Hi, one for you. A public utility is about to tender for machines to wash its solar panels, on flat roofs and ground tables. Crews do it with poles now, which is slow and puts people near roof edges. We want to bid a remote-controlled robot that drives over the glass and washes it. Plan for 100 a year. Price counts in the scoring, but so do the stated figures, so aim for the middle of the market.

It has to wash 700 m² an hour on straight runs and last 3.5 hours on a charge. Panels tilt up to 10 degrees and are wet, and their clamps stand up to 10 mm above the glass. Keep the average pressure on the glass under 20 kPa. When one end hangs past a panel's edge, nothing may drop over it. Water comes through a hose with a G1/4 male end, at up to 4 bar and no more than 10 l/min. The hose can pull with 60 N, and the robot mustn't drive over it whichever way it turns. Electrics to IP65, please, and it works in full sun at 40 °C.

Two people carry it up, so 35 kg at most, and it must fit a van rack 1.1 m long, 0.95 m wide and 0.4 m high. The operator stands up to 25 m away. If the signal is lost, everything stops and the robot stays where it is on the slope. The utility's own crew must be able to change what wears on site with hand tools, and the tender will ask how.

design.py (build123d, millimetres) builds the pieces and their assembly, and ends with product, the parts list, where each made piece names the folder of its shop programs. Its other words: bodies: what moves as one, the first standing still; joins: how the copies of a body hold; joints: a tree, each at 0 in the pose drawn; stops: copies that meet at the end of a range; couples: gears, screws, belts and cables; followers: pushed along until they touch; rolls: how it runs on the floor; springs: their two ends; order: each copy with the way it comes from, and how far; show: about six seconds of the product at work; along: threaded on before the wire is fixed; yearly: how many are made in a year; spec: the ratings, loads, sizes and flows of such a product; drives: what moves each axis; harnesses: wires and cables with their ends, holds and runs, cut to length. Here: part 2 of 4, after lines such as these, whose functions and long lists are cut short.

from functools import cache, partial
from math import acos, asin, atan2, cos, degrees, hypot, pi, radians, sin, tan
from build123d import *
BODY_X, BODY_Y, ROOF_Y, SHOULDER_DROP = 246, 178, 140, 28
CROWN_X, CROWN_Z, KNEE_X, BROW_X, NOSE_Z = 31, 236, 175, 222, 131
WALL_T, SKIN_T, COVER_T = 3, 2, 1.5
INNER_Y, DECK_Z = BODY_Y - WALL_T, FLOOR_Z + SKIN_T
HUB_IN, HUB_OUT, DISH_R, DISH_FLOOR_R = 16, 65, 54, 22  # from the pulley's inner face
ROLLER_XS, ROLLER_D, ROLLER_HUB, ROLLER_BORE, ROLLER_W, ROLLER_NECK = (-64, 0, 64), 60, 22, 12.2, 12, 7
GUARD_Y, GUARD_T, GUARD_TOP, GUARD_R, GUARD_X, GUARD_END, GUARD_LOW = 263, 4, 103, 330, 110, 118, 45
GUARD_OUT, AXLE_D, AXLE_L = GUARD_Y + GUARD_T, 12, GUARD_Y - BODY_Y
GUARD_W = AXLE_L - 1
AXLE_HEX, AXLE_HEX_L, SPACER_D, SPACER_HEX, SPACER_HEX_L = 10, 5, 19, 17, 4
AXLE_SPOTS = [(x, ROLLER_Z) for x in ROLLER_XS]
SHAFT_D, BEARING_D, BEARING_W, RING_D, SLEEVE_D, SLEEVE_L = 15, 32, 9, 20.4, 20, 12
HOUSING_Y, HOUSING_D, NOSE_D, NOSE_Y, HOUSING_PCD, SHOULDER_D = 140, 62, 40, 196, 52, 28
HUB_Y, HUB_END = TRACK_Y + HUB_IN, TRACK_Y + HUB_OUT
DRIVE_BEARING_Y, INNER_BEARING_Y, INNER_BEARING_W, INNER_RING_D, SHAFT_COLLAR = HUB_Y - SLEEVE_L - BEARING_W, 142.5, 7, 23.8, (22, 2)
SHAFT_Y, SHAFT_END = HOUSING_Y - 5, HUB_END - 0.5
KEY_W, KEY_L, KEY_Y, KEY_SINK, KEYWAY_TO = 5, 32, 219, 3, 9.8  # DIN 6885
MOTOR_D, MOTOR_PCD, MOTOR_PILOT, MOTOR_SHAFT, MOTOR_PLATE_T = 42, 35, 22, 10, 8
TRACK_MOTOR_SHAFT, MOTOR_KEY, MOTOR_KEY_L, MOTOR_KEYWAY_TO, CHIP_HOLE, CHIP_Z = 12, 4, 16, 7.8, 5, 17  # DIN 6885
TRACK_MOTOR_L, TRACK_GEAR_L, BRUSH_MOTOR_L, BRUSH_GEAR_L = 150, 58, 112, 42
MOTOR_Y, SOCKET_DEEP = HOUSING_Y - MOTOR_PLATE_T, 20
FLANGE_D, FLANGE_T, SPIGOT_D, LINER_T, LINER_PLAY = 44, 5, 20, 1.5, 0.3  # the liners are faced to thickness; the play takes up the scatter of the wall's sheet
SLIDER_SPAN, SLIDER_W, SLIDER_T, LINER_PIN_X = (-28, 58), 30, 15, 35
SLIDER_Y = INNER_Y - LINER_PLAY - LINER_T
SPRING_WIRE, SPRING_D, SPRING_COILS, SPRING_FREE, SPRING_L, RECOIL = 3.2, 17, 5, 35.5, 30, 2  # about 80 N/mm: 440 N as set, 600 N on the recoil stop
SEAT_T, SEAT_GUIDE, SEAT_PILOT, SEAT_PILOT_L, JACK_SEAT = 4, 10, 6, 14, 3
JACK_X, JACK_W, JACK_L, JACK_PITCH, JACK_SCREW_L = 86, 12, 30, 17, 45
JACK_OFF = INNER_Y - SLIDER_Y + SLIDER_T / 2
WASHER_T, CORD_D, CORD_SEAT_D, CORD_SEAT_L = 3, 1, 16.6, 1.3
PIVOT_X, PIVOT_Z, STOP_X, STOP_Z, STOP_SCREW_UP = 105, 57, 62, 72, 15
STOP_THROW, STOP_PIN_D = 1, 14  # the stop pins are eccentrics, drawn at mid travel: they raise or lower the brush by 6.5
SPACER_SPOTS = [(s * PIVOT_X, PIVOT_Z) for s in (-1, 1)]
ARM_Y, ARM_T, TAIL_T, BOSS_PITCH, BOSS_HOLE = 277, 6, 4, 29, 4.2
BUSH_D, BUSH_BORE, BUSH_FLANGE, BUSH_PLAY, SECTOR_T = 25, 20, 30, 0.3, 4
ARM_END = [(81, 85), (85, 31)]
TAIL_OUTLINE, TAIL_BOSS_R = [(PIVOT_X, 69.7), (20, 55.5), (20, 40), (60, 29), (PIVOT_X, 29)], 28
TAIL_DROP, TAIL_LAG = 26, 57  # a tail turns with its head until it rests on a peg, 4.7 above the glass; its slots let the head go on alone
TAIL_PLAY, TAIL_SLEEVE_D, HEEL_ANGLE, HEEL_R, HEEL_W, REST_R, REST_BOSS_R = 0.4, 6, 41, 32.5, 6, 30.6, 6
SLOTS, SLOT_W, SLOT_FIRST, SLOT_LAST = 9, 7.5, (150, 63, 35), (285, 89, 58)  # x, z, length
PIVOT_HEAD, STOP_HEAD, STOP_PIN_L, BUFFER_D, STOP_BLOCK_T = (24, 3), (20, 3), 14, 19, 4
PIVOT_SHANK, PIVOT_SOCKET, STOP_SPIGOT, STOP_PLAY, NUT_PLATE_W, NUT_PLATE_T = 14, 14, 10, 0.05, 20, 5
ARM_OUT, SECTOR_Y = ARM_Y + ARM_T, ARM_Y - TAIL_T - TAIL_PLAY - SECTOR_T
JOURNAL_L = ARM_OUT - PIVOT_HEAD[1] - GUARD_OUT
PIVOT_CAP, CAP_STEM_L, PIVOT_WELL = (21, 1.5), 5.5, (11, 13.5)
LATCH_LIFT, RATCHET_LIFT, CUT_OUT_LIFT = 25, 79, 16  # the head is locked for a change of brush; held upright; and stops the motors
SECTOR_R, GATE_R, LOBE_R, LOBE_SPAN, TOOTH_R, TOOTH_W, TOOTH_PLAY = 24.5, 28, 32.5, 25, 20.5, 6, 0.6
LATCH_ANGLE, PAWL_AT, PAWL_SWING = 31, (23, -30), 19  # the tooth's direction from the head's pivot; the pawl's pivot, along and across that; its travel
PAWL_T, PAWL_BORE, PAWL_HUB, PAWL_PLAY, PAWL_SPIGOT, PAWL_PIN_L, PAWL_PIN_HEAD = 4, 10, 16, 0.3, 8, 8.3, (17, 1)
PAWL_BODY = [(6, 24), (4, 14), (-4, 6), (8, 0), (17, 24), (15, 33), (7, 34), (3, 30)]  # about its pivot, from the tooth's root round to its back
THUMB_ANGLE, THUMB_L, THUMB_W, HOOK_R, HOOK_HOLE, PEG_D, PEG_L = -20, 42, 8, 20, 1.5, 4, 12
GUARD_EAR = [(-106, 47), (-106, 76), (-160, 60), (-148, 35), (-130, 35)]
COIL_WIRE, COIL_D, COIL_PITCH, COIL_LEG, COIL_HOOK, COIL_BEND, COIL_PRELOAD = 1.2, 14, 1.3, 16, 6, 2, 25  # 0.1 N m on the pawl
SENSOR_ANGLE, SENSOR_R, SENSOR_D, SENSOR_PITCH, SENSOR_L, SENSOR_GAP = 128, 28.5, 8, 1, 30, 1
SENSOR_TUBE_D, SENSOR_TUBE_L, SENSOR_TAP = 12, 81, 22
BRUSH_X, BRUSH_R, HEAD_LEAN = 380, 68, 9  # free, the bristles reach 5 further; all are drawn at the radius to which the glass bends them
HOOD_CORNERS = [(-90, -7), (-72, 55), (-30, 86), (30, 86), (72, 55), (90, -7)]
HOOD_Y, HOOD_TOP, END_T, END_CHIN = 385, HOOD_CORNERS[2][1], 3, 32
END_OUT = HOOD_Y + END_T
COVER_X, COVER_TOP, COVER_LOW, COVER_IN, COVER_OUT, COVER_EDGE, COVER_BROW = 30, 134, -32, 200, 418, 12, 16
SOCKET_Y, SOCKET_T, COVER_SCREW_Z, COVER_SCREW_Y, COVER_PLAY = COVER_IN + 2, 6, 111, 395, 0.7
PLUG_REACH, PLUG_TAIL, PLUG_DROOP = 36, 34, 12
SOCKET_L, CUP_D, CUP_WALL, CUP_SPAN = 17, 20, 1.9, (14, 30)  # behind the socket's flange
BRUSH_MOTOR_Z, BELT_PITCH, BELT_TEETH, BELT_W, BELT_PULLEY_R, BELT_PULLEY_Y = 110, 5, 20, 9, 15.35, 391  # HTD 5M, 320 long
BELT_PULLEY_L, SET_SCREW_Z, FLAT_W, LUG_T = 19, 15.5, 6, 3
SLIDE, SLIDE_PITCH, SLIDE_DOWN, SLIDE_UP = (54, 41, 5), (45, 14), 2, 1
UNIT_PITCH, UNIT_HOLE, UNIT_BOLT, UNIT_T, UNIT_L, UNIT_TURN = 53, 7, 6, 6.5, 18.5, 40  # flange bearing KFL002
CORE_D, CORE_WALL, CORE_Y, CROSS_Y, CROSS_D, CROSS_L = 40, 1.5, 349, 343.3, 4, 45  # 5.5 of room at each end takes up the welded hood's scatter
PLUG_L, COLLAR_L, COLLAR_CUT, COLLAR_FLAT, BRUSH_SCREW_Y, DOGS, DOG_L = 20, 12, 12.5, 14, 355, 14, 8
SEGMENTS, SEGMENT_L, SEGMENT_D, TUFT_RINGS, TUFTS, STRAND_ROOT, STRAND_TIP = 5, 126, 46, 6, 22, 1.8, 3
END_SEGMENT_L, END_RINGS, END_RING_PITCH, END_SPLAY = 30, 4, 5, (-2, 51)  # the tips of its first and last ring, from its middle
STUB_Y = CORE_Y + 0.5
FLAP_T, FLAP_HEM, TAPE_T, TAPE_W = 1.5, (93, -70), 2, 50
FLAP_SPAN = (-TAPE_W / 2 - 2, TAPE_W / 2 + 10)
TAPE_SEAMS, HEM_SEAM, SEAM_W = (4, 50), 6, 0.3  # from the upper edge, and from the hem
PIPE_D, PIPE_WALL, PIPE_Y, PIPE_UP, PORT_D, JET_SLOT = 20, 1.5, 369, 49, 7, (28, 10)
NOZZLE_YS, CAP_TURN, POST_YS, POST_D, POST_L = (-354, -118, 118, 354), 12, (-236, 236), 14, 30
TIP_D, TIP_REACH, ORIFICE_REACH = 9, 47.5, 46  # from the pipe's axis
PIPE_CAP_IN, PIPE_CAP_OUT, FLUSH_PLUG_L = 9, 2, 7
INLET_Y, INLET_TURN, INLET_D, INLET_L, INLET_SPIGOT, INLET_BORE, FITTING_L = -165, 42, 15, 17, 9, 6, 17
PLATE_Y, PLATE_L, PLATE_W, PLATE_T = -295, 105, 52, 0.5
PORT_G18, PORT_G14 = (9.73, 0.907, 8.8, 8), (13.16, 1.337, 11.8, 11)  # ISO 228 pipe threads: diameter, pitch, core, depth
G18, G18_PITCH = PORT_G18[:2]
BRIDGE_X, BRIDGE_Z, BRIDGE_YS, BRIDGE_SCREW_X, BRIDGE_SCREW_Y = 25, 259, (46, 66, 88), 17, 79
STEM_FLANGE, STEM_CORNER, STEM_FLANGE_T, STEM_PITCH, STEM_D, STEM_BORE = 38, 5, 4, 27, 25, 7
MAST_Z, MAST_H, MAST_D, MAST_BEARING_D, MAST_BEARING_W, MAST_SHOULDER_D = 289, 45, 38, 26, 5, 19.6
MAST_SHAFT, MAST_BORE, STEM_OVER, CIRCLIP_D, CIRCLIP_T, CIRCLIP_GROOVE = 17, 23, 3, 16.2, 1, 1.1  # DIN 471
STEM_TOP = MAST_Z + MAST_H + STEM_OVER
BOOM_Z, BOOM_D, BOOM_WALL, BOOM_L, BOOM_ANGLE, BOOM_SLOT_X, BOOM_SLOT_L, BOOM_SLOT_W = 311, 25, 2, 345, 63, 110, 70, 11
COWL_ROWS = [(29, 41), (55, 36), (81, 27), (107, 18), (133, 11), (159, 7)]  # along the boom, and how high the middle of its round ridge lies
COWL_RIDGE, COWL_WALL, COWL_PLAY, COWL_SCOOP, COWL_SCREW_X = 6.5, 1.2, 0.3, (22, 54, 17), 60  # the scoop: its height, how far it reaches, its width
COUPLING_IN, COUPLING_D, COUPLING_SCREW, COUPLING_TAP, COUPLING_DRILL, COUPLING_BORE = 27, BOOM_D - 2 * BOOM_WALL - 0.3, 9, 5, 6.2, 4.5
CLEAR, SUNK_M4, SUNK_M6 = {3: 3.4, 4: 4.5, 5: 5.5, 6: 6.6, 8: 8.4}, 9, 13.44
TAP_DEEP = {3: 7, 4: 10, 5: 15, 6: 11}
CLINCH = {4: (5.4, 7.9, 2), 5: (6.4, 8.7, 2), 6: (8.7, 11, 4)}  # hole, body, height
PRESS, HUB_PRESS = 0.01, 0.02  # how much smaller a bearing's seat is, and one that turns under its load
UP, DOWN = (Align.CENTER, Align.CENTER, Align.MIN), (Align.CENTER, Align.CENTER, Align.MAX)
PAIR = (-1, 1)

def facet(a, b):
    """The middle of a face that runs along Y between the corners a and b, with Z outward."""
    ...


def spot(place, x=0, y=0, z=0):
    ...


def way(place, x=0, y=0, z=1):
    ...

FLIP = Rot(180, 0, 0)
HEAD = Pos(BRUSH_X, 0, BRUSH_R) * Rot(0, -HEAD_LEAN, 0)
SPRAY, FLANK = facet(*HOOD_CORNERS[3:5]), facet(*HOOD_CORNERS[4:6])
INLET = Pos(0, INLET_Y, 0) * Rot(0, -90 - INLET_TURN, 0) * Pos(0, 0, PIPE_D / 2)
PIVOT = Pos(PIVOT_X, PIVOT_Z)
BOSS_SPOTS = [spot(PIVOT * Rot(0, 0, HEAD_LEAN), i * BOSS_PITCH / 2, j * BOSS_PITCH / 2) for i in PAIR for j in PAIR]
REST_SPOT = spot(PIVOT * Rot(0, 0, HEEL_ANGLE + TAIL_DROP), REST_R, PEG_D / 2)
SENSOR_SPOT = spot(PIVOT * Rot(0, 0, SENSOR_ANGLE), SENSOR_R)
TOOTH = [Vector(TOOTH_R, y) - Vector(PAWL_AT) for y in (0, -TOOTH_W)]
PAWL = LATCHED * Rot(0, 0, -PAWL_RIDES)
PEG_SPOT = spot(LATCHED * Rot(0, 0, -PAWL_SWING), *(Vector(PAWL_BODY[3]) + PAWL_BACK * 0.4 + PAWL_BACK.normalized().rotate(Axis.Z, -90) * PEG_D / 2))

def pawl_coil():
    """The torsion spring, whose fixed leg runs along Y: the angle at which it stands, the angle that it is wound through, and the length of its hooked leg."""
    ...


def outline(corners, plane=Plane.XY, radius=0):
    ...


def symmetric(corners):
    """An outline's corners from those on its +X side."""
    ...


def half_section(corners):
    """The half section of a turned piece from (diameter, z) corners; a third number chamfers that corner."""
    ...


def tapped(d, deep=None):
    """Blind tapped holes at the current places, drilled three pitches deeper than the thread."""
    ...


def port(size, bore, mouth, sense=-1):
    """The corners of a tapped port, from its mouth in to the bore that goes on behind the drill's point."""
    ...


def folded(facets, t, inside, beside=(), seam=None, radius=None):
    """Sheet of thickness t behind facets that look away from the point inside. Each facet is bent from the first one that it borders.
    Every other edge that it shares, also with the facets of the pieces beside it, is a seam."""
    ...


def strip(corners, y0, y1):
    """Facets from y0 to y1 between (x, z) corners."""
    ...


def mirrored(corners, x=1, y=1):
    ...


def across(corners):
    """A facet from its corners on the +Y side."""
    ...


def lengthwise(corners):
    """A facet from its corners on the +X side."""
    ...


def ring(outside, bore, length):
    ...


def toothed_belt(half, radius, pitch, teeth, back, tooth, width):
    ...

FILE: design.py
def make_drive_housing():
    """Seats for a 6804 and a 6002 bearing, 38 apart, and for a 20 x 32 x 7 lip seal"""
    face, nose, seat = INNER_Y - HOUSING_Y, NOSE_Y - HOUSING_Y, BEARING_D - PRESS
    top, low = DRIVE_BEARING_Y - HOUSING_Y, INNER_BEARING_Y + INNER_BEARING_W - HOUSING_Y
    with BuildPart() as part:
        revolve(half_section([(seat, 0, 0.8), (HOUSING_D, 0, 0.5), (HOUSING_D, face, 0.5), (NOSE_D, face), (NOSE_D, nose, 1), (seat, nose, 0.8),
                              (seat, top), (SHOULDER_D, top), (SHOULDER_D, low), (seat, low)]), Axis.Z)
        with PolarLocations(HOUSING_PCD / 2, 4, 45):
            Hole(CLEAR[5] / 2)
    return part.part


def make_drive_shaft():
    """Its head takes the gearmotor's shaft, and shuts its key in a blind keyway that ends in a chip hole"""
    seat, head, end = INNER_BEARING_Y - SHAFT_Y, DRIVE_BEARING_Y - SHAFT_Y, SHAFT_END - SHAFT_Y
    (collar, wide), eased = SHAFT_COLLAR, SLEEVE_D - 0.5
    with BuildPart() as part:
        revolve(half_section([(0, SOCKET_DEEP), (TRACK_MOTOR_SHAFT, SOCKET_DEEP), (TRACK_MOTOR_SHAFT, 0, 0.5), (SLEEVE_D, 0, 0.5), (SLEEVE_D, seat - wide), (collar, seat - wide),
                              (collar, seat), (SLEEVE_D, seat), (SLEEVE_D, seat + INNER_BEARING_W), (eased, seat + INNER_BEARING_W + 1), (eased, head),
                              (SHAFT_D, head), (SHAFT_D, end, 0.8), (0, end)]), Axis.Z)
        with Locations((0, 0, end)):
            tapped(6)
        with BuildSketch(Plane.YZ.offset(SHAFT_D / 2 - KEY_SINK)):
            with Locations((0, KEY_Y - SHAFT_Y)):
                SlotOverall(KEY_L, KEY_W, rotation=90)
        extrude(amount=SLEEVE_D, mode=Mode.SUBTRACT)
        Box(MOTOR_KEYWAY_TO, MOTOR_KEY, CHIP_Z, align=(Align.MIN, Align.CENTER, Align.MIN), mode=Mode.SUBTRACT)
        with Locations(Pos(0, 0, CHIP_Z) * Rot(0, 90, 0)):
            Cylinder(CHIP_HOLE / 2, SLEEVE_D, align=UP, mode=Mode.SUBTRACT)
    return part.part


def make_key():
    with BuildPart() as part:
        with BuildSketch(Plane.YZ.offset(SHAFT_D / 2 - KEY_SINK)):
            SlotOverall(KEY_L, KEY_W, rotation=90)
        extrude(amount=KEY_W)
    return part.part


def sleeve(length, shaft=SHAFT_D, d=SLEEVE_D):
    with BuildPart() as part:
        revolve(half_section([(shaft + 0.1, 0, 0.3), (d, 0, 0.3), (d, length, 0.3), (shaft + 0.1, length, 0.3)]), Axis.Z)
    return part.part


def make_drive_sleeve():
    """The lip seal runs on it, and an O-ring in its recess shuts the way along the shaft."""
    bore = SHAFT_D + 0.1
    with BuildPart() as part:
        revolve(half_section([(CORD_SEAT_D, 0, 0.2), (SLEEVE_D, 0, 0.4), (SLEEVE_D, SLEEVE_L, 0.4), (bore, SLEEVE_L, 0.3), (bore, CORD_SEAT_L), (CORD_SEAT_D, CORD_SEAT_L)]), Axis.Z)
    return part.part


def make_shaft_ring():
    with BuildPart() as part:
        Torus((SHAFT_D + CORD_D) / 2, CORD_D / 2)
    return part.part


def make_idler_sleeve():
    return sleeve(HUB_OUT - HUB_IN - 2 * BEARING_W)


def make_drive_washer():
    return ring(30, CLEAR[6], WASHER_T)


def make_idler_washer():
    return ring(SLEEVE_D, CLEAR[8], WASHER_T)


def make_motor_plate():
    """Four screws from outside pass the wall and the housing and draw it up"""
    with BuildPart() as part:
        Cylinder(HOUSING_D / 2 + 2, MOTOR_PLATE_T, align=UP)
        Hole(MOTOR_PILOT / 2 + 0.1)
        with PolarLocations(HOUSING_PCD / 2, 4, 45):
            Hole(5 / 2)
        with Locations((0, 0, MOTOR_PLATE_T)), PolarLocations(MOTOR_PCD / 2, 4, 45):
            CounterSinkHole(CLEAR[4] / 2, SUNK_M4 / 2, counter_sink_angle=90)
    return part.part


def gearmotor(length, gear, shaft):
    """A brushless motor with Hall sensors behind a 42 mm planetary gearhead; its face is z = 0"""
    with BuildPart() as part:
        revolve(half_section([(0, -length), (MOTOR_D, -length, 1.5), (MOTOR_D, -gear - 2), (MOTOR_D - 2, -gear - 2), (MOTOR_D - 2, -gear), (MOTOR_D, -gear), (MOTOR_D, 0, 0.5),
                              (MOTOR_PILOT, 0), (MOTOR_PILOT, 2, 0.3), (shaft + 0.04, 2), (shaft + 0.04, -16), (0, -16)]), Axis.Z)
        with PolarLocations(MOTOR_PCD / 2, 4, 45):
            tapped(4)
    return part.part


def make_track_motor():
    return gearmotor(TRACK_MOTOR_L, TRACK_GEAR_L, TRACK_MOTOR_SHAFT)


def make_track_motor_shaft():
    with BuildPart() as part:
        revolve(half_section([(0, -16), (TRACK_MOTOR_SHAFT - 0.02, -16), (TRACK_MOTOR_SHAFT - 0.02, 22, 0.5), (0, 22)]), Axis.Z)
        with BuildSketch(Plane.YZ):
            with Locations((0, 11.5)):
                SlotOverall(MOTOR_KEY_L, MOTOR_KEY, rotation=90)
        extrude(amount=MOTOR_KEYWAY_TO - 0.3)
    return part.part


def make_idler_axle():
    """One M8 screw from outside clamps bearings, axle and slider. Its spigot is longer than the wall and both liners, so it stays free in the wall's slot"""
    seat, end, spigot, rim = HUB_Y - BODY_Y, SHAFT_END - BODY_Y, SLIDER_Y - BODY_Y, LINER_T + FLANGE_T
    with BuildPart() as part:
        revolve(half_section([(CLEAR[8], spigot), (SPIGOT_D, spigot, 0.4), (SPIGOT_D, LINER_T), (FLANGE_D, LINER_T, 0.5), (FLANGE_D, rim, 0.5), (SLEEVE_D, rim, 3),
                              (SLEEVE_D, seat), (SHAFT_D, seat), (SHAFT_D, end, 0.8), (CLEAR[8], end)]), Axis.Z)
    return part.part


def make_axle_liner():
    return ring(FLANGE_D, SPIGOT_D + 0.3, LINER_T)


def make_slider_liner():
    with BuildPart() as part:
        with BuildSketch():
            with Locations((sum(SLIDER_SPAN) / 2, 0)):
                RectangleRounded(SLIDER_SPAN[1] - SLIDER_SPAN[0], SLIDER_W, 2)
            Circle(SPIGOT_D / 2 + 0.15, mode=Mode.SUBTRACT)
            with Locations((LINER_PIN_X, 0)):
                Circle(PEG_D / 2 + 0.15, mode=Mode.SUBTRACT)
        extrude(amount=LINER_T)
    return part.part


def make_slider():
    """The idler screw's nut, which covers the wall's slot. Its long end takes the overhung belt's moment, and the spring seat's pilot keeps it from turning"""
    with BuildPart() as bore:
        revolve(half_section([(0, 0), (SEAT_PILOT, 0), (SEAT_PILOT, -SEAT_PILOT_L - 1), (0, -SEAT_PILOT_L - 1 - 0.3 * SEAT_PILOT)]), Axis.Z)
    with BuildPart() as part:
        with Locations((sum(SLIDER_SPAN) / 2, 0)):
            Box(SLIDER_SPAN[1] - SLIDER_SPAN[0], SLIDER_W, SLIDER_T, align=UP)
        Hole(8 / 2)
        with Locations((LINER_PIN_X, 0)):
            Hole(PEG_D / 2)
        with Locations(Pos(SLIDER_SPAN[0], 0, SLIDER_T / 2) * Rot(0, -90, 0)):
            add(bore.part, mode=Mode.SUBTRACT)
    return part.part


def make_track_spring():
    """Keeps the corded belt's tension as pulleys and body grow in the sun: 30 K add 50 N"""
    return ring(SPRING_D, SPRING_D - 2 * SPRING_WIRE, SPRING_L)


def make_spring_seat():
    """Jacked up until its shoulder meets the slider, and eased back by the recoil. That shoulder keeps the belt from jumping a tooth"""
    stop, pilot, floor = SPRING_L - RECOIL, SEAT_PILOT - 0.2, JACK_SEAT - SEAT_T
    with BuildPart() as part:
        revolve(half_section([(0, floor), (CLEAR[6], floor), (CLEAR[6], -SEAT_T), (SPRING_D, -SEAT_T, 0.5), (SPRING_D, 0), (SEAT_GUIDE, 0), (SEAT_GUIDE, stop, 0.3), (pilot, stop),
                              (pilot, stop + SEAT_PILOT_L, 0.8), (0, stop + SEAT_PILOT_L)]), Axis.Z)
    return part.part


def make_jack_block():
    """Carries the socket screw that sets the track's spring; its top lies on the wall"""
    with BuildPart() as part:
        with Locations((0, 0, JACK_OFF)):
            Box(JACK_W, JACK_L, SLIDER_T, align=DOWN)
        with GridLocations(0, JACK_PITCH, 1, 2):
            Hole(4 / 2)
        with Locations(Rot(0, 90, 0)):
            Hole(6 / 2)
    return part.part


def make_road_roller():
    end, outer = AXLE_L / 2 - 0.5, AXLE_L / 2 - 0.5 - ROLLER_NECK
    half = [(ROLLER_BORE, end, 0.5), (ROLLER_HUB, end, 0.5), (ROLLER_HUB, outer), (ROLLER_D, outer, 1), (ROLLER_D, outer - ROLLER_W), (ROLLER_HUB, outer - ROLLER_W)]
    with BuildPart() as part:
        revolve(half_section(half + [(d, -z, *edge) for d, z, *edge in half[::-1]]), Axis.Z)
    return part.part


def roller_axle_blank():
    with BuildPart() as part:
        revolve(half_section([(0, 0), (AXLE_D, 0, 0.5), (AXLE_D, AXLE_L, 0.5), (0, AXLE_L)]), Axis.Z)
        with Locations(Pos(0, 0, AXLE_L), FLIP):
            tapped(5)
    return part.part


def with_hexagon(blank, flats, top, length):
    """A turned piece with a hexagon milled on it, from that height down."""
    with BuildPart() as part:
        add(blank)
        with BuildSketch(Plane.XY.offset(top)):
            Circle(flats)
            RegularPolygon(flats / 2, 6, major_radius=False, mode=Mode.SUBTRACT)
        extrude(amount=-length, mode=Mode.SUBTRACT)
    return part.part


def make_roller_axle():
    """A socket on its hexagon runs it onto the wall's stud from outside"""
    return with_hexagon(roller_axle_blank(), AXLE_HEX, AXLE_L, AXLE_HEX_L)


def guard_spacer_blank():
    floor = AXLE_L - PIVOT_SOCKET
    with BuildPart() as part:
        revolve(half_section([(0, 0), (SPACER_D, 0, 0.5), (SPACER_D, AXLE_L, 0.3), (PIVOT_SHANK, AXLE_L, 0.3), (PIVOT_SHANK, floor), (0, floor)]), Axis.Z)
        with Locations(FLIP):
            tapped(5)
        with Locations((0, 0, floor)):
            tapped(6, TAP_DEEP[5])
    return part.part


def make_guard_spacer():
    """The pivot pin's shank sits in its end, so that it, and not the guard plate, takes the pin's moment. It goes on after the belt"""
    return with_hexagon(guard_spacer_blank(), SPACER_HEX, AXLE_L, SPACER_HEX_L)


def make_guard_plate():
    """The ear at its drive end, behind the arm, carries a head's pawl, and each upper corner the peg that a tail rests on"""
    pawl, peg, sensor = [Vector(-p.X, p.Y) for p in (spot(PAWL), PEG_SPOT, SENSOR_SPOT)]
    rests = [(s * REST_SPOT.X, REST_SPOT.Y) for s in PAIR]
    with BuildPart() as part:
        with BuildSketch() as sketch:
            with Locations((0, GUARD_TOP - GUARD_R)):
                Circle(GUARD_R)
            with Locations((0, GUARD_LOW)):
                Rectangle(2 * GUARD_END, GUARD_TOP, align=(Align.CENTER, Align.MIN), mode=Mode.INTERSECT)
            fillet(sketch.vertices(), 8)
            add(outline(GUARD_EAR, radius=5))
            for x, z in rests:
                with Locations((x, z - REST_BOSS_R)):
                    SlotCenterToCenter(2 * REST_BOSS_R, 2 * REST_BOSS_R, rotation=90)
            with Locations(*AXLE_SPOTS):
                Circle(11)
                Circle(CLEAR[5] / 2, mode=Mode.SUBTRACT)
            for d, spots in ((PIVOT_SHANK, SPACER_SPOTS), (STOP_SPIGOT, [(s * STOP_X, STOP_Z) for s in PAIR]), (CLEAR[4], [(s * STOP_X, STOP_Z + STOP_SCREW_UP) for s in PAIR]),
                             (PAWL_SPIGOT, [pawl]), (PEG_D, [peg, *rests]), (SENSOR_D + 3, [sensor])):
                with Locations(*spots):
                    Circle(d / 2, mode=Mode.SUBTRACT)
        extrude(amount=GUARD_T)
    return part.part


def make_guard_top():
    sweep_angle = 2 * degrees(asin(GUARD_X / GUARD_R))
    with BuildPart() as part:
        with BuildSketch(Plane.YZ.rotated((0, 0, -sweep_angle / 2))):
            with Locations((GUARD_R, 0)):
                Rectangle(SKIN_T, GUARD_W, align=Align.MAX)
        revolve(axis=Axis.Z, revolution_arc=sweep_angle)
    return part.part


# Head pivots

def boss_holes(screw_hole):
    """Arm and sector share the bush, which centres them, and four screws in close holes from one jig, which clock them and clamp them on their sleeves."""
    with BuildSketch() as sketch:
        for d, spots in ((BUSH_D, [PIVOT]), (screw_hole, BOSS_SPOTS)):
            with Locations(*spots):
                Circle(d / 2)
    return sketch.sketch


def make_arm():
    low, mid, top = [Vector(p.X, p.Z) for p in (spot(HEAD, x, 0, z) for x, z in HOOD_CORNERS[:3])]
    tip = mid + (top - mid) * 0.86
    lean = degrees(atan2(mid.Y - low.Y, mid.X - low.X))
    with BuildPart() as part:
        with BuildSketch() as sketch:
            add(outline([*ARM_END, low, mid, tip, tip + Vector(-1, 1)]))
            fillet(sketch.vertices().sort_by(Axis.X)[:2], 4)
            for k in range(SLOTS):
                x, z, length = (a + (b - a) * k / (SLOTS - 1) for a, b in zip(SLOT_FIRST, SLOT_LAST))
                with Locations((x, z)):
                    SlotOverall(length, SLOT_W, rotation=lean, mode=Mode.SUBTRACT)
            add(boss_holes(BOSS_HOLE), mode=Mode.SUBTRACT)
        extrude(amount=ARM_T)
    return part.part


def make_tail():
    """Turns on the bush between arm and sector. The sleeves on the arm's four screws bear on the ends of its slots, so it carries the head under the stop.
    Its heel meets the guard's peg before its tip reaches the glass. Slots and heel are"""
    circle = BOSS_PITCH * cos(radians(45))
    with BuildPart() as part:
        with BuildSketch() as sketch:
            add(outline(TAIL_OUTLINE))
            fillet(sketch.vertices().sort_by(Axis.X)[:3], 2.5)
            with BuildLine(mode=Mode.PRIVATE):
                travel = CenterArc((0, 0), circle, HEAD_LEAN + degrees(TAIL_PLAY / 2 / circle), TAIL_LAG)
            with Locations(PIVOT):
                Circle(TAIL_BOSS_R)
                with Locations(Rot(0, 0, HEEL_ANGLE)):
                    Rectangle(HEEL_R, HEEL_W, align=(Align.MIN, Align.MAX))
                Circle(BUSH_D / 2, mode=Mode.SUBTRACT)
                with PolarLocations(0, len(BOSS_SPOTS), 45):
                    SlotArc(travel, TAIL_SLEEVE_D + TAIL_PLAY, mode=Mode.SUBTRACT)
        extrude(amount=TAIL_T)
    return part.part


def make_tail_sleeve():
    """Keeps arm and sector apart, and drives the tail"""
    with BuildPart() as part:
        Cylinder(TAIL_SLEEVE_D / 2, TAIL_T + TAIL_PLAY, align=UP)
        Hole(BOSS_HOLE / 2)
    return part.part


def make_sector():
    """The pawl drops into its notch and locks the lifted head both ways: the higher rim beyond, the gate, passes only while the pawl is pressed.
    The gate's far end holds the upright head. The lobe covers the sensor while the head is down"""
    notch, ratchet = (Rot(0, 0, LATCH_ANGLE - lift) for lift in (LATCH_LIFT, RATCHET_LIFT))
    with BuildPart() as part:
        with Locations(PIVOT):
            Cylinder(SECTOR_R, SECTOR_T, align=UP)
            with Locations(ratchet):
                Cylinder(GATE_R, SECTOR_T, RATCHET_LIFT - LATCH_LIFT, align=None)
            with Locations(Rot(0, 0, SENSOR_ANGLE - CUT_OUT_LIFT)):
                Cylinder(LOBE_R, SECTOR_T, LOBE_SPAN, align=None)
            with Locations(notch * Pos(TOOTH_R, 0)):
                Box(GATE_R, TOOTH_W + TOOTH_PLAY, SECTOR_T, align=(Align.MIN, Align.MAX, Align.MIN), mode=Mode.SUBTRACT)
        extrude(boss_holes(4), amount=SECTOR_T, mode=Mode.SUBTRACT)
    return part.part


def make_pawl():
    """Both flanks of its tooth push in line with its pivot, so no load lifts it. A finger on its lever frees the head"""
    with BuildPart() as part:
        with BuildSketch():
            add(outline([*TOOTH, *PAWL_BODY]))
            Circle(PAWL_HUB / 2)
            with Locations(Rot(0, 0, THUMB_ANGLE)):
                RectangleRounded(THUMB_L, THUMB_W, 3, align=(Align.MIN, Align.CENTER))
                with Locations((HOOK_R, 0)):
                    Circle(HOOK_HOLE / 2, mode=Mode.SUBTRACT)
            Circle(PAWL_BORE / 2, mode=Mode.SUBTRACT)
        extrude(amount=PAWL_T)
    return part.part


def make_pawl_pin():
    """Spigoted into the guard's ear and screwed from behind; the pawl and its spring turn under its head"""
    foot, step, (head, thick) = 0.3 - GUARD_T, PAWL_T + 1.5 * PAWL_PLAY, PAWL_PIN_HEAD
    spigot, journal, arbor = PAWL_SPIGOT - 0.03, PAWL_BORE - 0.1, COIL_D - COIL_WIRE - 0.8
    with BuildPart() as part:
        revolve(half_section([(4, foot), (spigot, foot, 0.3), (spigot, 0), (journal, 0), (journal, step), (arbor, step), (arbor, PAWL_PIN_L), (head, PAWL_PIN_L),
                              (head, PAWL_PIN_L + thick, 0.3), (4, PAWL_PIN_L + thick)]), Axis.Z)
    return part.part


def make_pawl_spring():
    """One leg bears on the guard's peg, the other is hooked into the pawl's lever"""
    (_, wound, leg), r, steps = pawl_coil(), COIL_D / 2, 32
    turns = [Rot(0, 0, -wound * k / steps) * Pos(r, 0, -COIL_PITCH * wound / 360 * k / steps) for k in range(steps + 1)]
    last = turns[-1]
    with BuildPart() as part:
        with BuildLine():
            Line((r, COIL_LEG), (r, 0))
            for bow in (turns[k:k + 5] for k in range(0, steps, 4)):
                Spline(*map(spot, bow), tangents=[way(at, 0, -1, 0) for at in bow[::4]])
            FilletPolyline(spot(last), spot(last, 0, -leg), spot(last, 0, -leg, COIL_HOOK), radius=COIL_BEND)
        with BuildSketch(Plane((r, COIL_LEG), z_dir=(0, 1, 0))):
            Circle(COIL_WIRE / 2)
        sweep()
    return part.part

def make_sensor_tube():
    """Welded into the wall. It holds a sensor behind the guard, and leads its cable past the rollers into the bay"""
    with BuildPart() as part:
        Cylinder(SENSOR_TUBE_D / 2, SENSOR_TUBE_L, align=UP)
        Hole((SENSOR_D - SENSOR_PITCH) / 2)
        with Locations((0, 0, SENSOR_TUBE_L)):
            Hole(SENSOR_D / 2, SENSOR_TAP)
    return part.part


def make_head_sensor():
    with BuildPart() as part:
        Cylinder(SENSOR_D / 2, SENSOR_L, align=DOWN)
    return part.part


def stop_pin_blank():
    foot, (head, thick) = 0.5 - STOP_BLOCK_T - GUARD_T, STOP_HEAD
    with BuildPart() as part:
        revolve(half_section([(0, foot), (STOP_PIN_D, foot, 0.5), (STOP_PIN_D, STOP_PIN_L), (head, STOP_PIN_L), (head, STOP_PIN_L + thick, 0.5), (0, STOP_PIN_L + thick)]), Axis.Z)
    return part.part


def make_stop_pin():
    """Turned by its knurled head to set the brush's depth, and clamped by its screw. Its eccentric spigot sits in block and guard, and takes the shear."""
    with BuildPart() as part:
        add(stop_pin_blank())
        with BuildSketch():
            Circle(STOP_PIN_D)
            with Locations((STOP_THROW, 0)):
                Circle((STOP_SPIGOT - STOP_PLAY) / 2, mode=Mode.SUBTRACT)
        extrude(amount=-STOP_PIN_L, mode=Mode.SUBTRACT)
        with Locations((STOP_THROW, 0, STOP_PIN_L + STOP_HEAD[1])):
            CounterSinkHole(CLEAR[6] / 2, SUNK_M6 / 2, counter_sink_angle=90)
    return part.part


def make_nut_plate():
    """Backs the guard behind a stop block, and takes both its screws"""
    with BuildPart() as part:
        with BuildSketch():
            add(outline(symmetric([(NUT_PLATE_W / 2, -9), (NUT_PLATE_W / 2, STOP_SCREW_UP - 2), (5, STOP_SCREW_UP + 5.5)]), radius=3))
            Circle(6 / 2, mode=Mode.SUBTRACT)
            with Locations((0, STOP_SCREW_UP)):
                Circle(4 / 2, mode=Mode.SUBTRACT)
        extrude(amount=NUT_PLATE_T)
    return part.part


def make_pivot_pin():
    """Its head lies flush in the arm. Its shank fits the guard and the spacer behind it, so that its screw, sunk under the cap, only draws it home"""
    foot, shank, journal, (head, thick) = 0.5 - GUARD_T - PIVOT_SOCKET, PIVOT_SHANK - 0.03, BUSH_BORE - 0.15, PIVOT_HEAD
    top, recess, (well, deep) = JOURNAL_L + thick, PIVOT_CAP[0] + 0.2, PIVOT_WELL
    with BuildPart() as part:
        revolve(half_section([(CLEAR[6], foot), (shank, foot, 1), (shank, 0), (journal, 0, 0.3), (journal, JOURNAL_L), (head, JOURNAL_L), (head, top, 0.3),
                              (recess, top), (recess, top - PIVOT_CAP[1]), (well, top - PIVOT_CAP[1], 0.3), (well, top - deep), (CLEAR[6], top - deep)]), Axis.Z)
    return part.part


def make_pivot_cap():
    """Pressed into the pin's head, flush with the arm; it keeps water out of the screw's well."""
    (d, thick), stem = PIVOT_CAP, PIVOT_WELL[0] + 0.08
    with BuildPart() as part:
        revolve(half_section([(0, -thick - CAP_STEM_L), (stem, -thick - CAP_STEM_L, 0.4), (stem, -thick), (d, -thick), (d, 0, 0.3), (0, 0)]), Axis.Z)
    return part.part


def make_pivot_bush():
    """A plain bearing, which a dropped head loads with 11 MPa. It is pressed into the sector. Its flange runs on the guard, its other end under the pin's head"""
    flange, top, seat, journal = GUARD_OUT + BUSH_PLAY - SECTOR_Y, GUARD_OUT + JOURNAL_L - BUSH_PLAY - SECTOR_Y, BUSH_D + 0.06, BUSH_D - 0.08
    with BuildPart() as part:
        revolve(half_section([(BUSH_BORE, flange, 0.3), (BUSH_FLANGE, flange, 0.8), (BUSH_FLANGE, 0), (seat, 0), (seat, SECTOR_T - 1), (journal, SECTOR_T),
                              (journal, top, 0.4), (BUSH_BORE, top, 0.4)]), Axis.Z)
    return part.part


def make_buffer():
    """Polyurethane of 60 Shore D, which gives 0.15 under the head's weight."""
    return ring(BUFFER_D, STOP_PIN_D, STOP_PIN_L)


def make_stop_block():
    with BuildPart() as part:
        with BuildSketch():
            add(outline([(-6, -11), (6, -11), (11, -5), (11, 15), (6, 21), (-6, 21), (-11, 15), (-11, -5)], radius=2))
            Circle(STOP_SPIGOT / 2, mode=Mode.SUBTRACT)
            with Locations((0, STOP_SCREW_UP)):
                Circle(CLEAR[4] / 2, mode=Mode.SUBTRACT)
        extrude(amount=STOP_BLOCK_T)
    return part.part


# Brush heads

def make_hood():
    with BuildPart() as part:
        add(folded(strip(HOOD_CORNERS, -HOOD_Y, HOOD_Y), SKIN_T, (0, 0, 0)))
        with BuildSketch(*[SPRAY * Pos(0, y, 0) for y in NOZZLE_YS]):
            SlotOverall(*JET_SLOT, rotation=90)  # the nozzles' fans pass through these
        extrude(amount=-SKIN_T, mode=Mode.SUBTRACT)
        with Locations(*[SPRAY * Pos(0, y, 0) for y in POST_YS]):
            Hole(CLEAR[5] / 2, SKIN_T)
    return part.part


def end_plate(turn):
    with BuildSketch() as sketch:
        add(outline([*HOOD_CORNERS[::-1], (0, -END_CHIN)]))
        fillet(sketch.vertices().sort_by(Axis.Y)[1:], 2 * SKIN_T)
        fillet(sketch.vertices().sort_by(Axis.Y)[0], 60)
        Circle(20 / 2, mode=Mode.SUBTRACT)
        with PolarLocations(UNIT_PITCH / 2, 2, turn):
            Circle(CLEAR[UNIT_BOLT] / 2, mode=Mode.SUBTRACT)
    return sketch.sketch


def cover_inside(low, play=0):
    """The room in the motor cover, from that height up, with that play at its sides."""
    x, top, edge = COVER_X - COVER_T - play, COVER_TOP - COVER_T - COVER_PLAY, COVER_EDGE - 0.5
    return outline([(-x, low), (x, low), (x, top - edge), (x - edge, top), (edge - x, top), (-x, top - edge)])


def make_idle_plate():
    with BuildPart() as part:
        extrude(end_plate(0), amount=END_T)
    return part.part


def make_drive_plate():
    with BuildPart() as part:
        with BuildSketch():
            add(end_plate(UNIT_TURN))
            add(cover_inside(HOOD_TOP - 5, COVER_PLAY))
            with Locations((0, BRUSH_MOTOR_Z + (SLIDE_UP - SLIDE_DOWN) / 2)):  # slots to tension the belt
                SlotCenterToCenter(SLIDE_UP + SLIDE_DOWN, MOTOR_SHAFT + 3, rotation=90, mode=Mode.SUBTRACT)
                with GridLocations(*SLIDE_PITCH, 2, 2):
                    SlotCenterToCenter(SLIDE_UP + SLIDE_DOWN, CLEAR[4], rotation=90, mode=Mode.SUBTRACT)
        extrude(amount=END_T)
    return part.part


def make_motor_slide():
    """Carries the brush motor behind the drive plate. Its four screws lie beside pulley and belt, where a key reaches them"""
    with BuildPart() as part:
        with BuildSketch() as sketch:
            Rectangle(*SLIDE[:2])
            chamfer(sketch.vertices(), 10.5)
            Circle(MOTOR_PILOT / 2 + 0.1, mode=Mode.SUBTRACT)
            with GridLocations(*SLIDE_PITCH, 2, 2):
                Circle(4 / 2, mode=Mode.SUBTRACT)
        extrude(amount=SLIDE[2])
        with Locations((0, 0, SLIDE[2])), PolarLocations(MOTOR_PCD / 2, 4, 45):
            CounterSinkHole(CLEAR[4] / 2, SUNK_M4 / 2, counter_sink_angle=90)
    return part.part


def make_socket_plate():
    with BuildPart() as part:
        extrude(cover_inside(HOOD_TOP), amount=SOCKET_T)
        with Locations((0, BRUSH_MOTOR_Z)):
            Hole(16.3 / 2)
        with Locations(*[Pos(s * (COVER_X - COVER_T), COVER_SCREW_Z, SOCKET_T / 2) * Rot(0, s * 90, 0) for s in PAIR]):
            tapped(3)
    return part.part


def make_cover_lug():
    """A weld-on lug about its tapped hole, which runs along Y; its foot lies below."""
    with BuildPart() as part:
        with BuildSketch(Plane.XZ):
            Circle(5)
            Rectangle(10, COVER_SCREW_Y - END_OUT, align=(Align.CENTER, Align.MAX))
            Circle(3 / 2, mode=Mode.SUBTRACT)
        extrude(amount=LUG_T / 2, both=True)
    return part.part


@cache
def cover_facets():
    """The outside of the chamfered L over motor and belt: the facets of the motor cover, and of the belt cover."""
    flat, half, foot, back = COVER_X - COVER_EDGE, COVER_BROW / 2, HOOD_TOP + COVER_PLAY, END_OUT + COVER_PLAY
    top, face = (flat, COVER_OUT - COVER_BROW, COVER_TOP), (flat, COVER_OUT, COVER_TOP - COVER_BROW)
    peak, corner, crook = (flat + half, COVER_OUT - half, COVER_TOP - half), (COVER_X, COVER_OUT - COVER_EDGE, COVER_TOP - COVER_EDGE), (COVER_X, back, foot)
    ridge, eave = (flat, COVER_IN, COVER_TOP), (COVER_X, COVER_IN, COVER_TOP - COVER_EDGE)
    toe, heel = (flat, COVER_OUT, COVER_LOW), (flat, back, COVER_LOW)
    ankle, calf = (COVER_X, COVER_OUT - COVER_EDGE, COVER_LOW + COVER_EDGE), (COVER_X, back, COVER_LOW + COVER_EDGE)
    sides = lambda *facets: [mirrored(f, x=s) for f in facets for s in PAIR]
    motor = [lengthwise([ridge, top]), *sides([ridge, top, peak, corner, eave], [eave, corner, crook, (COVER_X, COVER_IN, foot)]), lengthwise([top, peak, face])]
    belt = [lengthwise([face, toe]), lengthwise([toe, heel]), *sides([toe, heel, calf, ankle], [face, peak, corner, ankle, toe])]
    return motor, belt[:2] + belt[4:] + sides([corner, crook, calf, ankle]) + belt[2:4]


def make_motor_cover():
    motor, belt = cover_facets()
    with BuildPart() as part:
        add(folded(motor, COVER_T, (0, END_OUT, HOOD_TOP), belt))
        with Locations(Pos(0, SOCKET_Y + SOCKET_T / 2, COVER_SCREW_Z) * Rot(0, 90, 0)):
            Hole(CLEAR[3] / 2)
    return part.part


def make_belt_cover():
    motor, belt = cover_facets()
    with BuildPart() as part:
        add(folded(belt, COVER_T, (0, END_OUT, HOOD_TOP), motor))
        with Locations(Pos(0, COVER_SCREW_Y, 0) * Rot(0, 90, 0)):
            Hole(CLEAR[3] / 2)
    return part.part


def make_type_plate():
    with BuildPart() as part:
        with BuildSketch():
            RectangleRounded(PLATE_W, PLATE_L, 2)
        extrude(amount=PLATE_T)
    return part.part


def make_flap_tape():
    with BuildPart() as part:
        Box(TAPE_W, 2 * HOOD_Y, TAPE_T, align=UP)
    return part.part


def flap_blank():
    top, bend = [spot(FLANK, x, 0, TAPE_T + FLAP_T) for x in FLAP_SPAN]
    return folded(strip([(top.X, top.Z), (bend.X, bend.Z), FLAP_HEM], -END_OUT, END_OUT), FLAP_T, (0, 0, 0), radius=60)


def flap_seams():
    """The two ends of each seam, on the flap's outer face."""
    hem = Vector(FLAP_HEM[0], 0, FLAP_HEM[1])
    rise = (spot(FLANK, FLAP_SPAN[1], 0, TAPE_T + FLAP_T) - hem).normalized()
    middles = [hem + rise * HEM_SEAM, *[spot(FLANK, FLAP_SPAN[0] + x, 0, TAPE_T + FLAP_T) for x in TAPE_SEAMS]]
    return [[middle + Vector(0, s * END_OUT) for s in PAIR] for middle in middles]


def make_flap():
    """The seams along its tape and its hem lie in scored lines; their thread is left out"""
    with BuildPart() as part:
        add(flap_blank())
        with Locations(*[(a + b) / 2 for a, b in flap_seams()]):
            Box(2 * SEAM_W, 2 * END_OUT, SEAM_W, mode=Mode.SUBTRACT)
    return part.part


def make_brush_motor():
    return gearmotor(BRUSH_MOTOR_L, BRUSH_GEAR_L, MOTOR_SHAFT)


def make_brush_motor_shaft():
    with BuildPart() as part:
        revolve(half_section([(0, -16), (MOTOR_SHAFT - 0.02, -16), (MOTOR_SHAFT - 0.02, 30, 0.5), (0, 30)]), Axis.Z)
        with Locations((MOTOR_SHAFT - 1, 0, 10)):
            Box(MOTOR_SHAFT, MOTOR_SHAFT, 20, align=UP, mode=Mode.SUBTRACT)
    return part.part


def make_belt_pulley():
    face = BELT_W + 1
    with BuildPart() as part:
        revolve(half_section([(MOTOR_SHAFT, 0, 0.3), (36, 0), (36, 1), (2 * BELT_PULLEY_R, 1), (2 * BELT_PULLEY_R, face + 1), (36, face + 1), (36, face + 2),
                              (22, face + 2), (22, BELT_PULLEY_L, 0.5), (MOTOR_SHAFT, BELT_PULLEY_L, 0.3)]), Axis.Z)
        with Locations((0, 0, 1)), PolarLocations(BELT_PULLEY_R, BELT_TEETH):
            Box(4.4, 3.2, face, align=UP, mode=Mode.SUBTRACT)
        with PolarLocations(0, 2, 0, 180), Locations(Pos(0, 0, SET_SCREW_Z) * Rot(0, 90, 0)):
            Cylinder(4 / 2, 12, align=UP, mode=Mode.SUBTRACT)
    return part.part


def make_brush_belt():
    return toothed_belt(BRUSH_MOTOR_Z / 2, BELT_PULLEY_R, BELT_PITCH, BELT_TEETH, 1.7, (2, 3, 1.8), BELT_W)


def make_flange_bearing():
    with BuildPart() as part:
        with BuildSketch():
            add(outline([(38, 0), (0, 24), (-38, 0), (0, -24)], radius=6))
            with GridLocations(UNIT_PITCH, 0, 2, 1):
                Circle(UNIT_HOLE / 2, mode=Mode.SUBTRACT)
        extrude(amount=UNIT_T)
        Cylinder(36 / 2, 13, align=UP)
        Hole(23.06 / 2)
    return part.part


def make_flange_bearing_ring():
    with BuildPart() as part:
        with Locations((0, 0, 1)):
            Cylinder(23 / 2, UNIT_L - 1, align=UP)
        Hole(SHAFT_D / 2)
        with Locations(Pos(0, 0, UNIT_L - 2.8) * Rot(0, 90, 0)):
            Cylinder(4 / 2, 12, align=UP, mode=Mode.SUBTRACT)
    return part.part


def make_brush_core():
    with BuildPart() as part:
        Cylinder(CORE_D / 2, 2 * CORE_Y)
        Hole(CORE_D / 2 - CORE_WALL)
        with Locations(*[Pos(0, 0, s * CROSS_Y) * Rot(0, 90, 0) for s in PAIR]):
            Hole(CROSS_D / 2)
    return part.part


def brush_hub_blank():
    plug, end = CORE_D - 2 * CORE_WALL - 0.2, PLUG_L + COLLAR_L
    with BuildPart() as part:
        revolve(half_section([(0, 0), (plug, 0, 1), (plug, PLUG_L), (CORE_D, PLUG_L), (CORE_D, end, 0.4), (0, end)]), Axis.Z)
    return part.part


def brush_hub_slot():
    with BuildSketch() as sketch:
        SlotCenterPoint((-CORE_D / 4, 0), (0, 0), SHAFT_D)
    return sketch.sketch


def make_brush_hub():
    """Its collar is slotted: it slides sideways onto the stub, and one screw draws it home. With that screw out at each end the brush drops free"""
    with BuildPart() as part:
        add(brush_hub_blank())
        with BuildSketch(Plane.XY.offset(PLUG_L + COLLAR_L)):
            add(brush_hub_slot())
            with Locations((COLLAR_FLAT, 0)):
                Rectangle(CORE_D, CORE_D, align=(Align.MIN, Align.CENTER))
        extrude(amount=-COLLAR_CUT, mode=Mode.SUBTRACT)
        for y, d in ((CROSS_Y, CROSS_D), (BRUSH_SCREW_Y, CLEAR[6])):
            with Locations(Pos(0, 0, y - CORE_Y + PLUG_L) * Rot(0, 90, 0)):
                Hole(d / 2)
    return part.part


def make_idle_stub():
    d, end = SHAFT_D - 0.03, END_OUT + 3 - STUB_Y
    with BuildPart() as part:
        revolve(half_section([(0, 0), (d, 0, 1), (d, end, 1.5), (0, end)]), Axis.Z)
        with Locations(Pos(0, 0, BRUSH_SCREW_Y - STUB_Y) * Rot(0, 90, 0)):
            Hole(6 / 2)
        with Locations((0, 0, end)):
            tapped(6)  # for the screw that draws it out of its bearing
    return part.part


def make_drive_stub():
    d, nose, seat = SHAFT_D - 0.03, MOTOR_SHAFT - 0.03, BELT_PULLEY_Y - STUB_Y
    with BuildPart() as part:
        revolve(half_section([(0, 0), (d, 0, 1), (d, seat, 0.5), (nose, seat), (nose, seat + BELT_PULLEY_L + 1, 0.5), (0, seat + BELT_PULLEY_L + 1)]), Axis.Z)
        with Locations(Pos(0, 0, BRUSH_SCREW_Y - STUB_Y) * Rot(0, 90, 0)):
            Hole(6 / 2)
        with Locations((MOTOR_SHAFT - 1, 0, seat + SET_SCREW_Z)):
            Box(MOTOR_SHAFT, MOTOR_SHAFT, FLAT_W, mode=Mode.SUBTRACT)  # flat for the pulley's set screw
    return part.part


def tufted_sleeve(length, rings):
    """Rings of nylon tufts on a sleeve whose dogs mesh with its neighbour's, and at the brush's ends with the cross pins.
    rings: where each ring of strands is rooted, where its tips lie, and by how many pitches it is turned."""
    flare, root, tip = SEGMENT_D * tan(pi / DOGS / 2) + 0.1, SEGMENT_D / 2 - 1, BRUSH_R * cos(STRAND_TIP / 2 / BRUSH_R)
    low, high, strands = (STRAND_ROOT - STRAND_TIP) / 2, (STRAND_ROOT + STRAND_TIP) / 2, []
    for root_z, tip_z, turn in rings:
        with BuildPart() as strand:
            with Locations((-STRAND_ROOT / 2, root, root_z - STRAND_ROOT / 2)):
                Wedge(STRAND_ROOT, tip - root, STRAND_ROOT, low, tip_z - root_z + low, high, tip_z - root_z + high, align=None)
        strands += [Rot(0, 0, (k + turn) * 360 / TUFTS) * strand.part for k in range(TUFTS)]
    with BuildPart() as part:
        Cylinder(SEGMENT_D / 2, length + DOG_L)
        Hole(CORE_D / 2 + 0.1)
        with BuildSketch(*[Plane.XY.offset(s * length / 2) for s in PAIR]):
            with PolarLocations(0, DOGS):
                Polygon((0, 0), (SEGMENT_D, -flare), (SEGMENT_D, flare), align=None)
            Circle(CORE_D / 4)
        extrude(amount=DOG_L / 2, both=True, mode=Mode.SUBTRACT)
        add(strands)
    return part.part


def make_brush_segment():
    """Each tuft is drawn as three splayed strands"""
    middles = [((k + 0.5) / TUFT_RINGS - 0.5) * SEGMENT_L for k in range(TUFT_RINGS)]
    return tufted_sleeve(SEGMENT_L, [(z + 2.5 * row, z + 7 * row, row / 3 + k / 2) for k, z in enumerate(middles) for row in (-1, 0, 1)])


def make_brush_end():
    """Its close rings of longer tufts lean out over hub and bearing, and sweep right up to the end plate. Each tuft is drawn as two splayed strands"""
    count, (first, last) = 2 * END_RINGS, END_SPLAY
    return tufted_sleeve(END_SEGMENT_L, [((k - (count - 1) / 2) * END_RING_PITCH / 2, first + (last - first) * sin(pi / 2 * k / (count - 1)), 3 * k / count) for k in range(count)])


def make_socket():
    with BuildPart() as part:
        revolve(half_section([(0, -SOCKET_L), (16, -SOCKET_L, 0.5), (16, 0), (25, 0), (25, 3, 0.5), (17, 3), (17, 14), (0, 14)]), Axis.Z)
    return part.part


def make_potting_cup():
    """Slid along the motor's lead over the soldered socket, and filled"""
    return ring(CUP_D, CUP_D - 2 * CUP_WALL, CUP_SPAN[1] - CUP_SPAN[0])


def make_potting():
    """Buries the eight solder joints and the ends of the wires' insulation"""
    with BuildPart() as part:
        Cylinder(CUP_D / 2 - CUP_WALL, CUP_SPAN[1] - SOCKET_L, align=UP)
    return part.part


def make_plug():
    with BuildPart() as part:
        revolve(half_section([(17, 5), (23, 5, 0.8), (23, 18, 0.8), (18, 18), (18, 21), (21, 21), (21, 25, 0.5), (0, 25), (0, 14), (17, 14)]), Axis.Z)
        with BuildLine(Plane.XZ):
            FilletPolyline((0, 24), (0, PLUG_REACH), (-PLUG_TAIL, PLUG_REACH), radius=10)
        with BuildSketch(Plane.XY.offset(24)):
            Circle(8)
        sweep()
        with BuildSketch(Plane.YZ.offset(3 - PLUG_TAIL)):
            with Locations((0, PLUG_REACH)):
                RegularPolygon(10.5, 6)
        extrude(amount=11)
    return part.part


# Spray bars

def make_spray_pipe():
    with BuildPart() as part:
        with BuildSketch(Plane.XZ):
            Circle(PIPE_D / 2)
            Circle(PIPE_D / 2 - PIPE_WALL, mode=Mode.SUBTRACT)
        extrude(amount=PIPE_Y, both=True)
        with Locations(*[(0, y) for y in NOZZLE_YS]):
            Cylinder(PORT_D / 2, PIPE_D, align=DOWN, mode=Mode.SUBTRACT)
        with Locations(INLET):
            Hole(INLET_SPIGOT / 2, PIPE_D / 2)
    return part.part


def make_inlet_boss():
    """Welded into the pipe; G1/8 for a push-in fitting."""
    spigot = INLET_SPIGOT - 0.1
    with BuildPart() as part:
        revolve(half_section([(INLET_BORE, -3), (spigot, -3, 0.3), (spigot, 0), (INLET_D, 0, 1), (INLET_D, INLET_L, 0.5), *port(PORT_G18, INLET_BORE, INLET_L)]), Axis.Z)
    return part.part


def make_push_fitting():
    with BuildPart() as part:
        revolve(half_section([(0, -6), (G18, -6, 0.5), (G18, 0), (13, 0), (13, FITTING_L - 3), (11, FITTING_L - 3), (11, FITTING_L - 1.5), (14, FITTING_L - 1.5), (14, FITTING_L), (0, FITTING_L)]), Axis.Z)
        with BuildSketch():
            RegularPolygon(7, 6, major_radius=False)
        extrude(amount=6)
        Hole(6 / 2)
    return part.part


def make_pipe_cap():
    """Welded into the pipe's end; G1/4 for the plug by which the pipe is flushed."""
    plug, bore = PIPE_D - 2 * PIPE_WALL - 0.3, PORT_G14[0]
    with BuildPart() as part:
        revolve(half_section([(bore, -PIPE_CAP_IN), (plug, -PIPE_CAP_IN, 0.5), (plug, 0), (PIPE_D, 0), (PIPE_D, PIPE_CAP_OUT, 0.3), (bore, PIPE_CAP_OUT)]), Axis.Z)
    return part.part


def make_flush_plug():
    return screw(PORT_G14[0], FLUSH_PLUG_L, [(PORT_G14[0], 0), (19, 0), (19, 4, 1)], 6)


def pipe_band(width):
    """A hinged band round the 20 mm pipe, with its knuckle on one side and its screw ears on the other."""
    with BuildPart() as part:
        with BuildSketch(Plane.XZ):
            Circle(PIPE_D / 2 + 5)
        extrude(amount=width / 2, both=True)
        with Locations(*[Pos(0, s * (width / 2 - 1.5), 0) * Rot(90, 0, 0) for s in PAIR]):
            Cylinder(PIPE_D / 2 + 7.5, 3)
        with BuildSketch(Plane.XZ):
            with Locations((-17, 0)):
                Circle(5)
            with Locations((18, 0)):
                RectangleRounded(15, 15, 3)
        extrude(amount=width / 2 - 3, both=True)
        with Locations((20, 0, 1.5)):
            Box(22, width, 1, mode=Mode.SUBTRACT)
            Cylinder(CLEAR[4] / 2, 6, align=UP, mode=Mode.SUBTRACT)
            Hole(4 / 2)
    return part.part


def make_nozzle_saddle():
    with BuildPart() as part:
        add(pipe_band(24))
        Cylinder(13 / 2, 21, align=UP)
        Cylinder(19 / 2, 38, align=DOWN)
        Cylinder(PORT_D / 2, 38, align=DOWN, mode=Mode.SUBTRACT)
        Cylinder(PIPE_D / 2, 30, rotation=(90, 0, 0), mode=Mode.SUBTRACT)
    return part.part


def nozzle_cap(slit_from):
    """A bayonet cap with its flat-fan tip, whose slit runs along the pipe from there toward -Y. To take a cap off, the water tube is drawn from its fitting,
    the two clamps' screws are eased from above, and the bar is rolled 60 degrees outward. The tip is"""
    with BuildPart() as part:
        revolve(half_section([(0, -TIP_REACH), (TIP_D, -TIP_REACH, 0.5), (TIP_D, -46), (21, -46, 1), (27, -42), (27, -27, 0.8), (0, -27)]), Axis.Z)
        with BuildSketch(Plane.XZ):
            with Locations((0, -36)):
                RectangleRounded(37, 18, 2)
        extrude(amount=3, both=True)
        with Locations((0, 0, -38)):
            Cylinder(19 / 2, 12, align=UP, mode=Mode.SUBTRACT)
            Hole(1.6 / 2, 7)
            Hole(0.9 / 2, 10)
        slit = outline([(0, -ORIFICE_REACH), (0.8, -TIP_REACH), (-0.8, -TIP_REACH)], Plane.XZ.rotated((0, 0, -CAP_TURN)).offset(-slit_from))
        extrude(slit, amount=TIP_D, dir=way(Rot(0, 0, -CAP_TURN), 0, -1, 0), mode=Mode.SUBTRACT)
    return part.part


def make_nozzle_cap():
    """Its 120 degree fan goes straight into the roller, and is 230 wide at the bristles' roots. They fling the water out through the tufts onto the glass."""
    return nozzle_cap(TIP_D / 2)


def make_end_nozzle_cap():
    """Its off-centre fan lies 10 to 65 degrees inward: it misses the end plate, and meets its neighbour's."""
    return nozzle_cap(0)


def make_pipe_clamp():
    foot = PIPE_UP - POST_L
    with BuildPart() as part:
        add(pipe_band(20))
        Cylinder(POST_D / 2 - 0.5, foot, align=DOWN)
        Cylinder(5 / 2, foot + 8, align=DOWN)
        Cylinder(PIPE_D / 2, 30, rotation=(90, 0, 0), mode=Mode.SUBTRACT)
    return part.part


def make_post():
    with BuildPart() as part:
        revolve(half_section([(5, 0), (POST_D, 0, 0.5), (POST_D, POST_L, 0.5), (5, POST_L)]), Axis.Z)
    return part.part


# Mast

def make_bridge():
    top, slope, toe = [(BRIDGE_X, y, z) for y, z in zip(BRIDGE_YS, (BRIDGE_Z, CROWN_Z + WALL_T, CROWN_Z + WALL_T))]
    ends = [mirrored(lengthwise(f), y=s) for f in ([top, slope], [slope, toe]) for s in PAIR]
    with BuildPart() as part:
        add(folded([across(lengthwise([top])), *ends, *[mirrored(across([top, slope]), x=s) for s in PAIR]], WALL_T, (0, 0, 0)))
        with Locations((0, 0, BRIDGE_Z)):
            Hole(17 / 2, WALL_T)
            with GridLocations(STEM_PITCH, STEM_PITCH, 2, 2):
                Hole(CLINCH[4][0] / 2, WALL_T)
        with Locations((0, 0, CROWN_Z)), GridLocations(2 * BRIDGE_SCREW_X, 2 * BRIDGE_SCREW_Y, 2, 2):
            Hole(CLEAR[4] / 2, WALL_T)
        with BuildSketch(*[Plane(Rot(0, 0, s * 90) * facet(top[1:], slope[1:])) for s in PAIR]):
            SlotOverall(16, 10)
        extrude(amount=-WALL_T, mode=Mode.SUBTRACT)
    return part.part


def make_mast_stem():
    """Carries two 6803 bearings under a circlip; G1/8 at each end of its bore."""
    seat, top = MAST_Z - BRIDGE_Z, STEM_TOP - BRIDGE_Z
    groove = [(d, seat + MAST_H + z) for d, z in ((MAST_SHAFT, 0), (CIRCLIP_D, 0), (CIRCLIP_D, CIRCLIP_GROOVE), (MAST_SHAFT, CIRCLIP_GROOVE))]
    with BuildPart() as part:
        revolve(half_section([*port(PORT_G18, STEM_BORE, 0, 1)[::-1], (52, 0), (52, STEM_FLANGE_T), (STEM_D, STEM_FLANGE_T, 2.5), (STEM_D, seat - 1, 0.5), (MAST_SHOULDER_D, seat - 1),
                              (MAST_SHOULDER_D, seat), (MAST_SHAFT, seat), *groove, (MAST_SHAFT, top, 0.5), *port(PORT_G18, STEM_BORE, top)]), Axis.Z)
        with BuildSketch():
            RectangleRounded(STEM_FLANGE, STEM_FLANGE, STEM_CORNER)
            with GridLocations(STEM_PITCH, STEM_PITCH, 2, 2):
                Circle(CLEAR[4] / 2, mode=Mode.SUBTRACT)
        extrude(amount=top, mode=Mode.INTERSECT)
    return part.part


def make_mast_sleeve(spare=0):
    """spare: what is left in the seats until the boom is welded on."""
    low, top, seat, lead = MAST_BEARING_W, MAST_H - MAST_BEARING_W, MAST_BEARING_D - PRESS - spare, 0.4 + spare / 2
    with BuildPart() as part:
        revolve(half_section([(seat, 0, lead), (MAST_D, 0, 1), (MAST_D, MAST_H, 1), (seat, MAST_H, lead), (seat, top), (MAST_BORE, top), (MAST_BORE, low), (seat, low)]), Axis.Z)
    return part.part


def make_mast_spacer():
    """Stands between the bearings' inner rings"""
    return sleeve(MAST_H - 2 * MAST_BEARING_W, MAST_SHAFT, MAST_SHOULDER_D)


def make_circlip():
    with BuildPart() as part:
        with BuildSketch():
            with Locations((-0.5, 0)):
                Circle(CIRCLIP_D / 2 + 1.8)
            with PolarLocations(CIRCLIP_D / 2 + 1.9, 2, -18, 72):
                Circle(2.1)
                Circle(1.7 / 2, mode=Mode.SUBTRACT)
            Circle(CIRCLIP_D / 2, mode=Mode.SUBTRACT)
            Rectangle(CIRCLIP_D, 2.6, align=(Align.MIN, Align.CENTER), mode=Mode.SUBTRACT)
        extrude(amount=CIRCLIP_T)
    return part.part


def make_boom():
    with BuildPart() as part:
        with BuildSketch(Plane.YZ):
            Circle(BOOM_D / 2)
            Circle(BOOM_D / 2 - BOOM_WALL, mode=Mode.SUBTRACT)
        extrude(amount=BOOM_L)
        Hole(MAST_D / 2)
        with BuildSketch():
            with Locations((BOOM_SLOT_X, 0)):
                SlotOverall(BOOM_SLOT_L, BOOM_SLOT_W)
        extrude(amount=BOOM_D, mode=Mode.SUBTRACT)
        with Locations((BOOM_L - COUPLING_SCREW, 0)):
            Cylinder(CLEAR[4] / 2, BOOM_D, align=DOWN, mode=Mode.SUBTRACT)
        with Locations((COWL_SCREW_X, 0)):
            Cylinder(3 / 2, BOOM_D, align=DOWN, mode=Mode.SUBTRACT)
    return part.part


def cowl_body(wall):
    """A loft through egg-shaped sections, each round the boom below and round the ridge above."""
    big, small = BOOM_D / 2 + COWL_PLAY + wall, COWL_RIDGE + wall
    with BuildPart() as part:
        for x, high in COWL_ROWS:
            lean = asin((big - small) / high)
            low, top = [[(s * r * cos(lean), z + r * sin(lean)) for s in PAIR] for r, z in ((big, 0), (small, high))]
            with BuildSketch(Plane.YZ.offset(x)):
                with BuildLine():
                    ThreePointArc(low[0], (0, -big), low[1])
                    Line(low[1], top[1])
                    ThreePointArc(top[1], (0, high + small), top[0])
                    Line(top[0], low[0])
                make_face()
        loft()
    return part.part


def make_arm_cowl():
    """The arm's root, which swells up to the elbow and shuts the water tube in. It slides on from the boom's tip; one screw below holds it."""
    high, reach, wide = COWL_SCOOP
    with BuildPart() as part:
        add(cowl_body(COWL_WALL))
        add(cowl_body(0), mode=Mode.SUBTRACT)
        with BuildSketch(Plane.XZ):
            with Locations((0, high)):
                SlotOverall(2 * reach, wide)
        extrude(amount=BOOM_D, both=True, mode=Mode.SUBTRACT)
        with Locations((COWL_SCREW_X, 0)):
            Cylinder(CLEAR[3] / 2, BOOM_D, align=DOWN, mode=Mode.SUBTRACT)
    return part.part
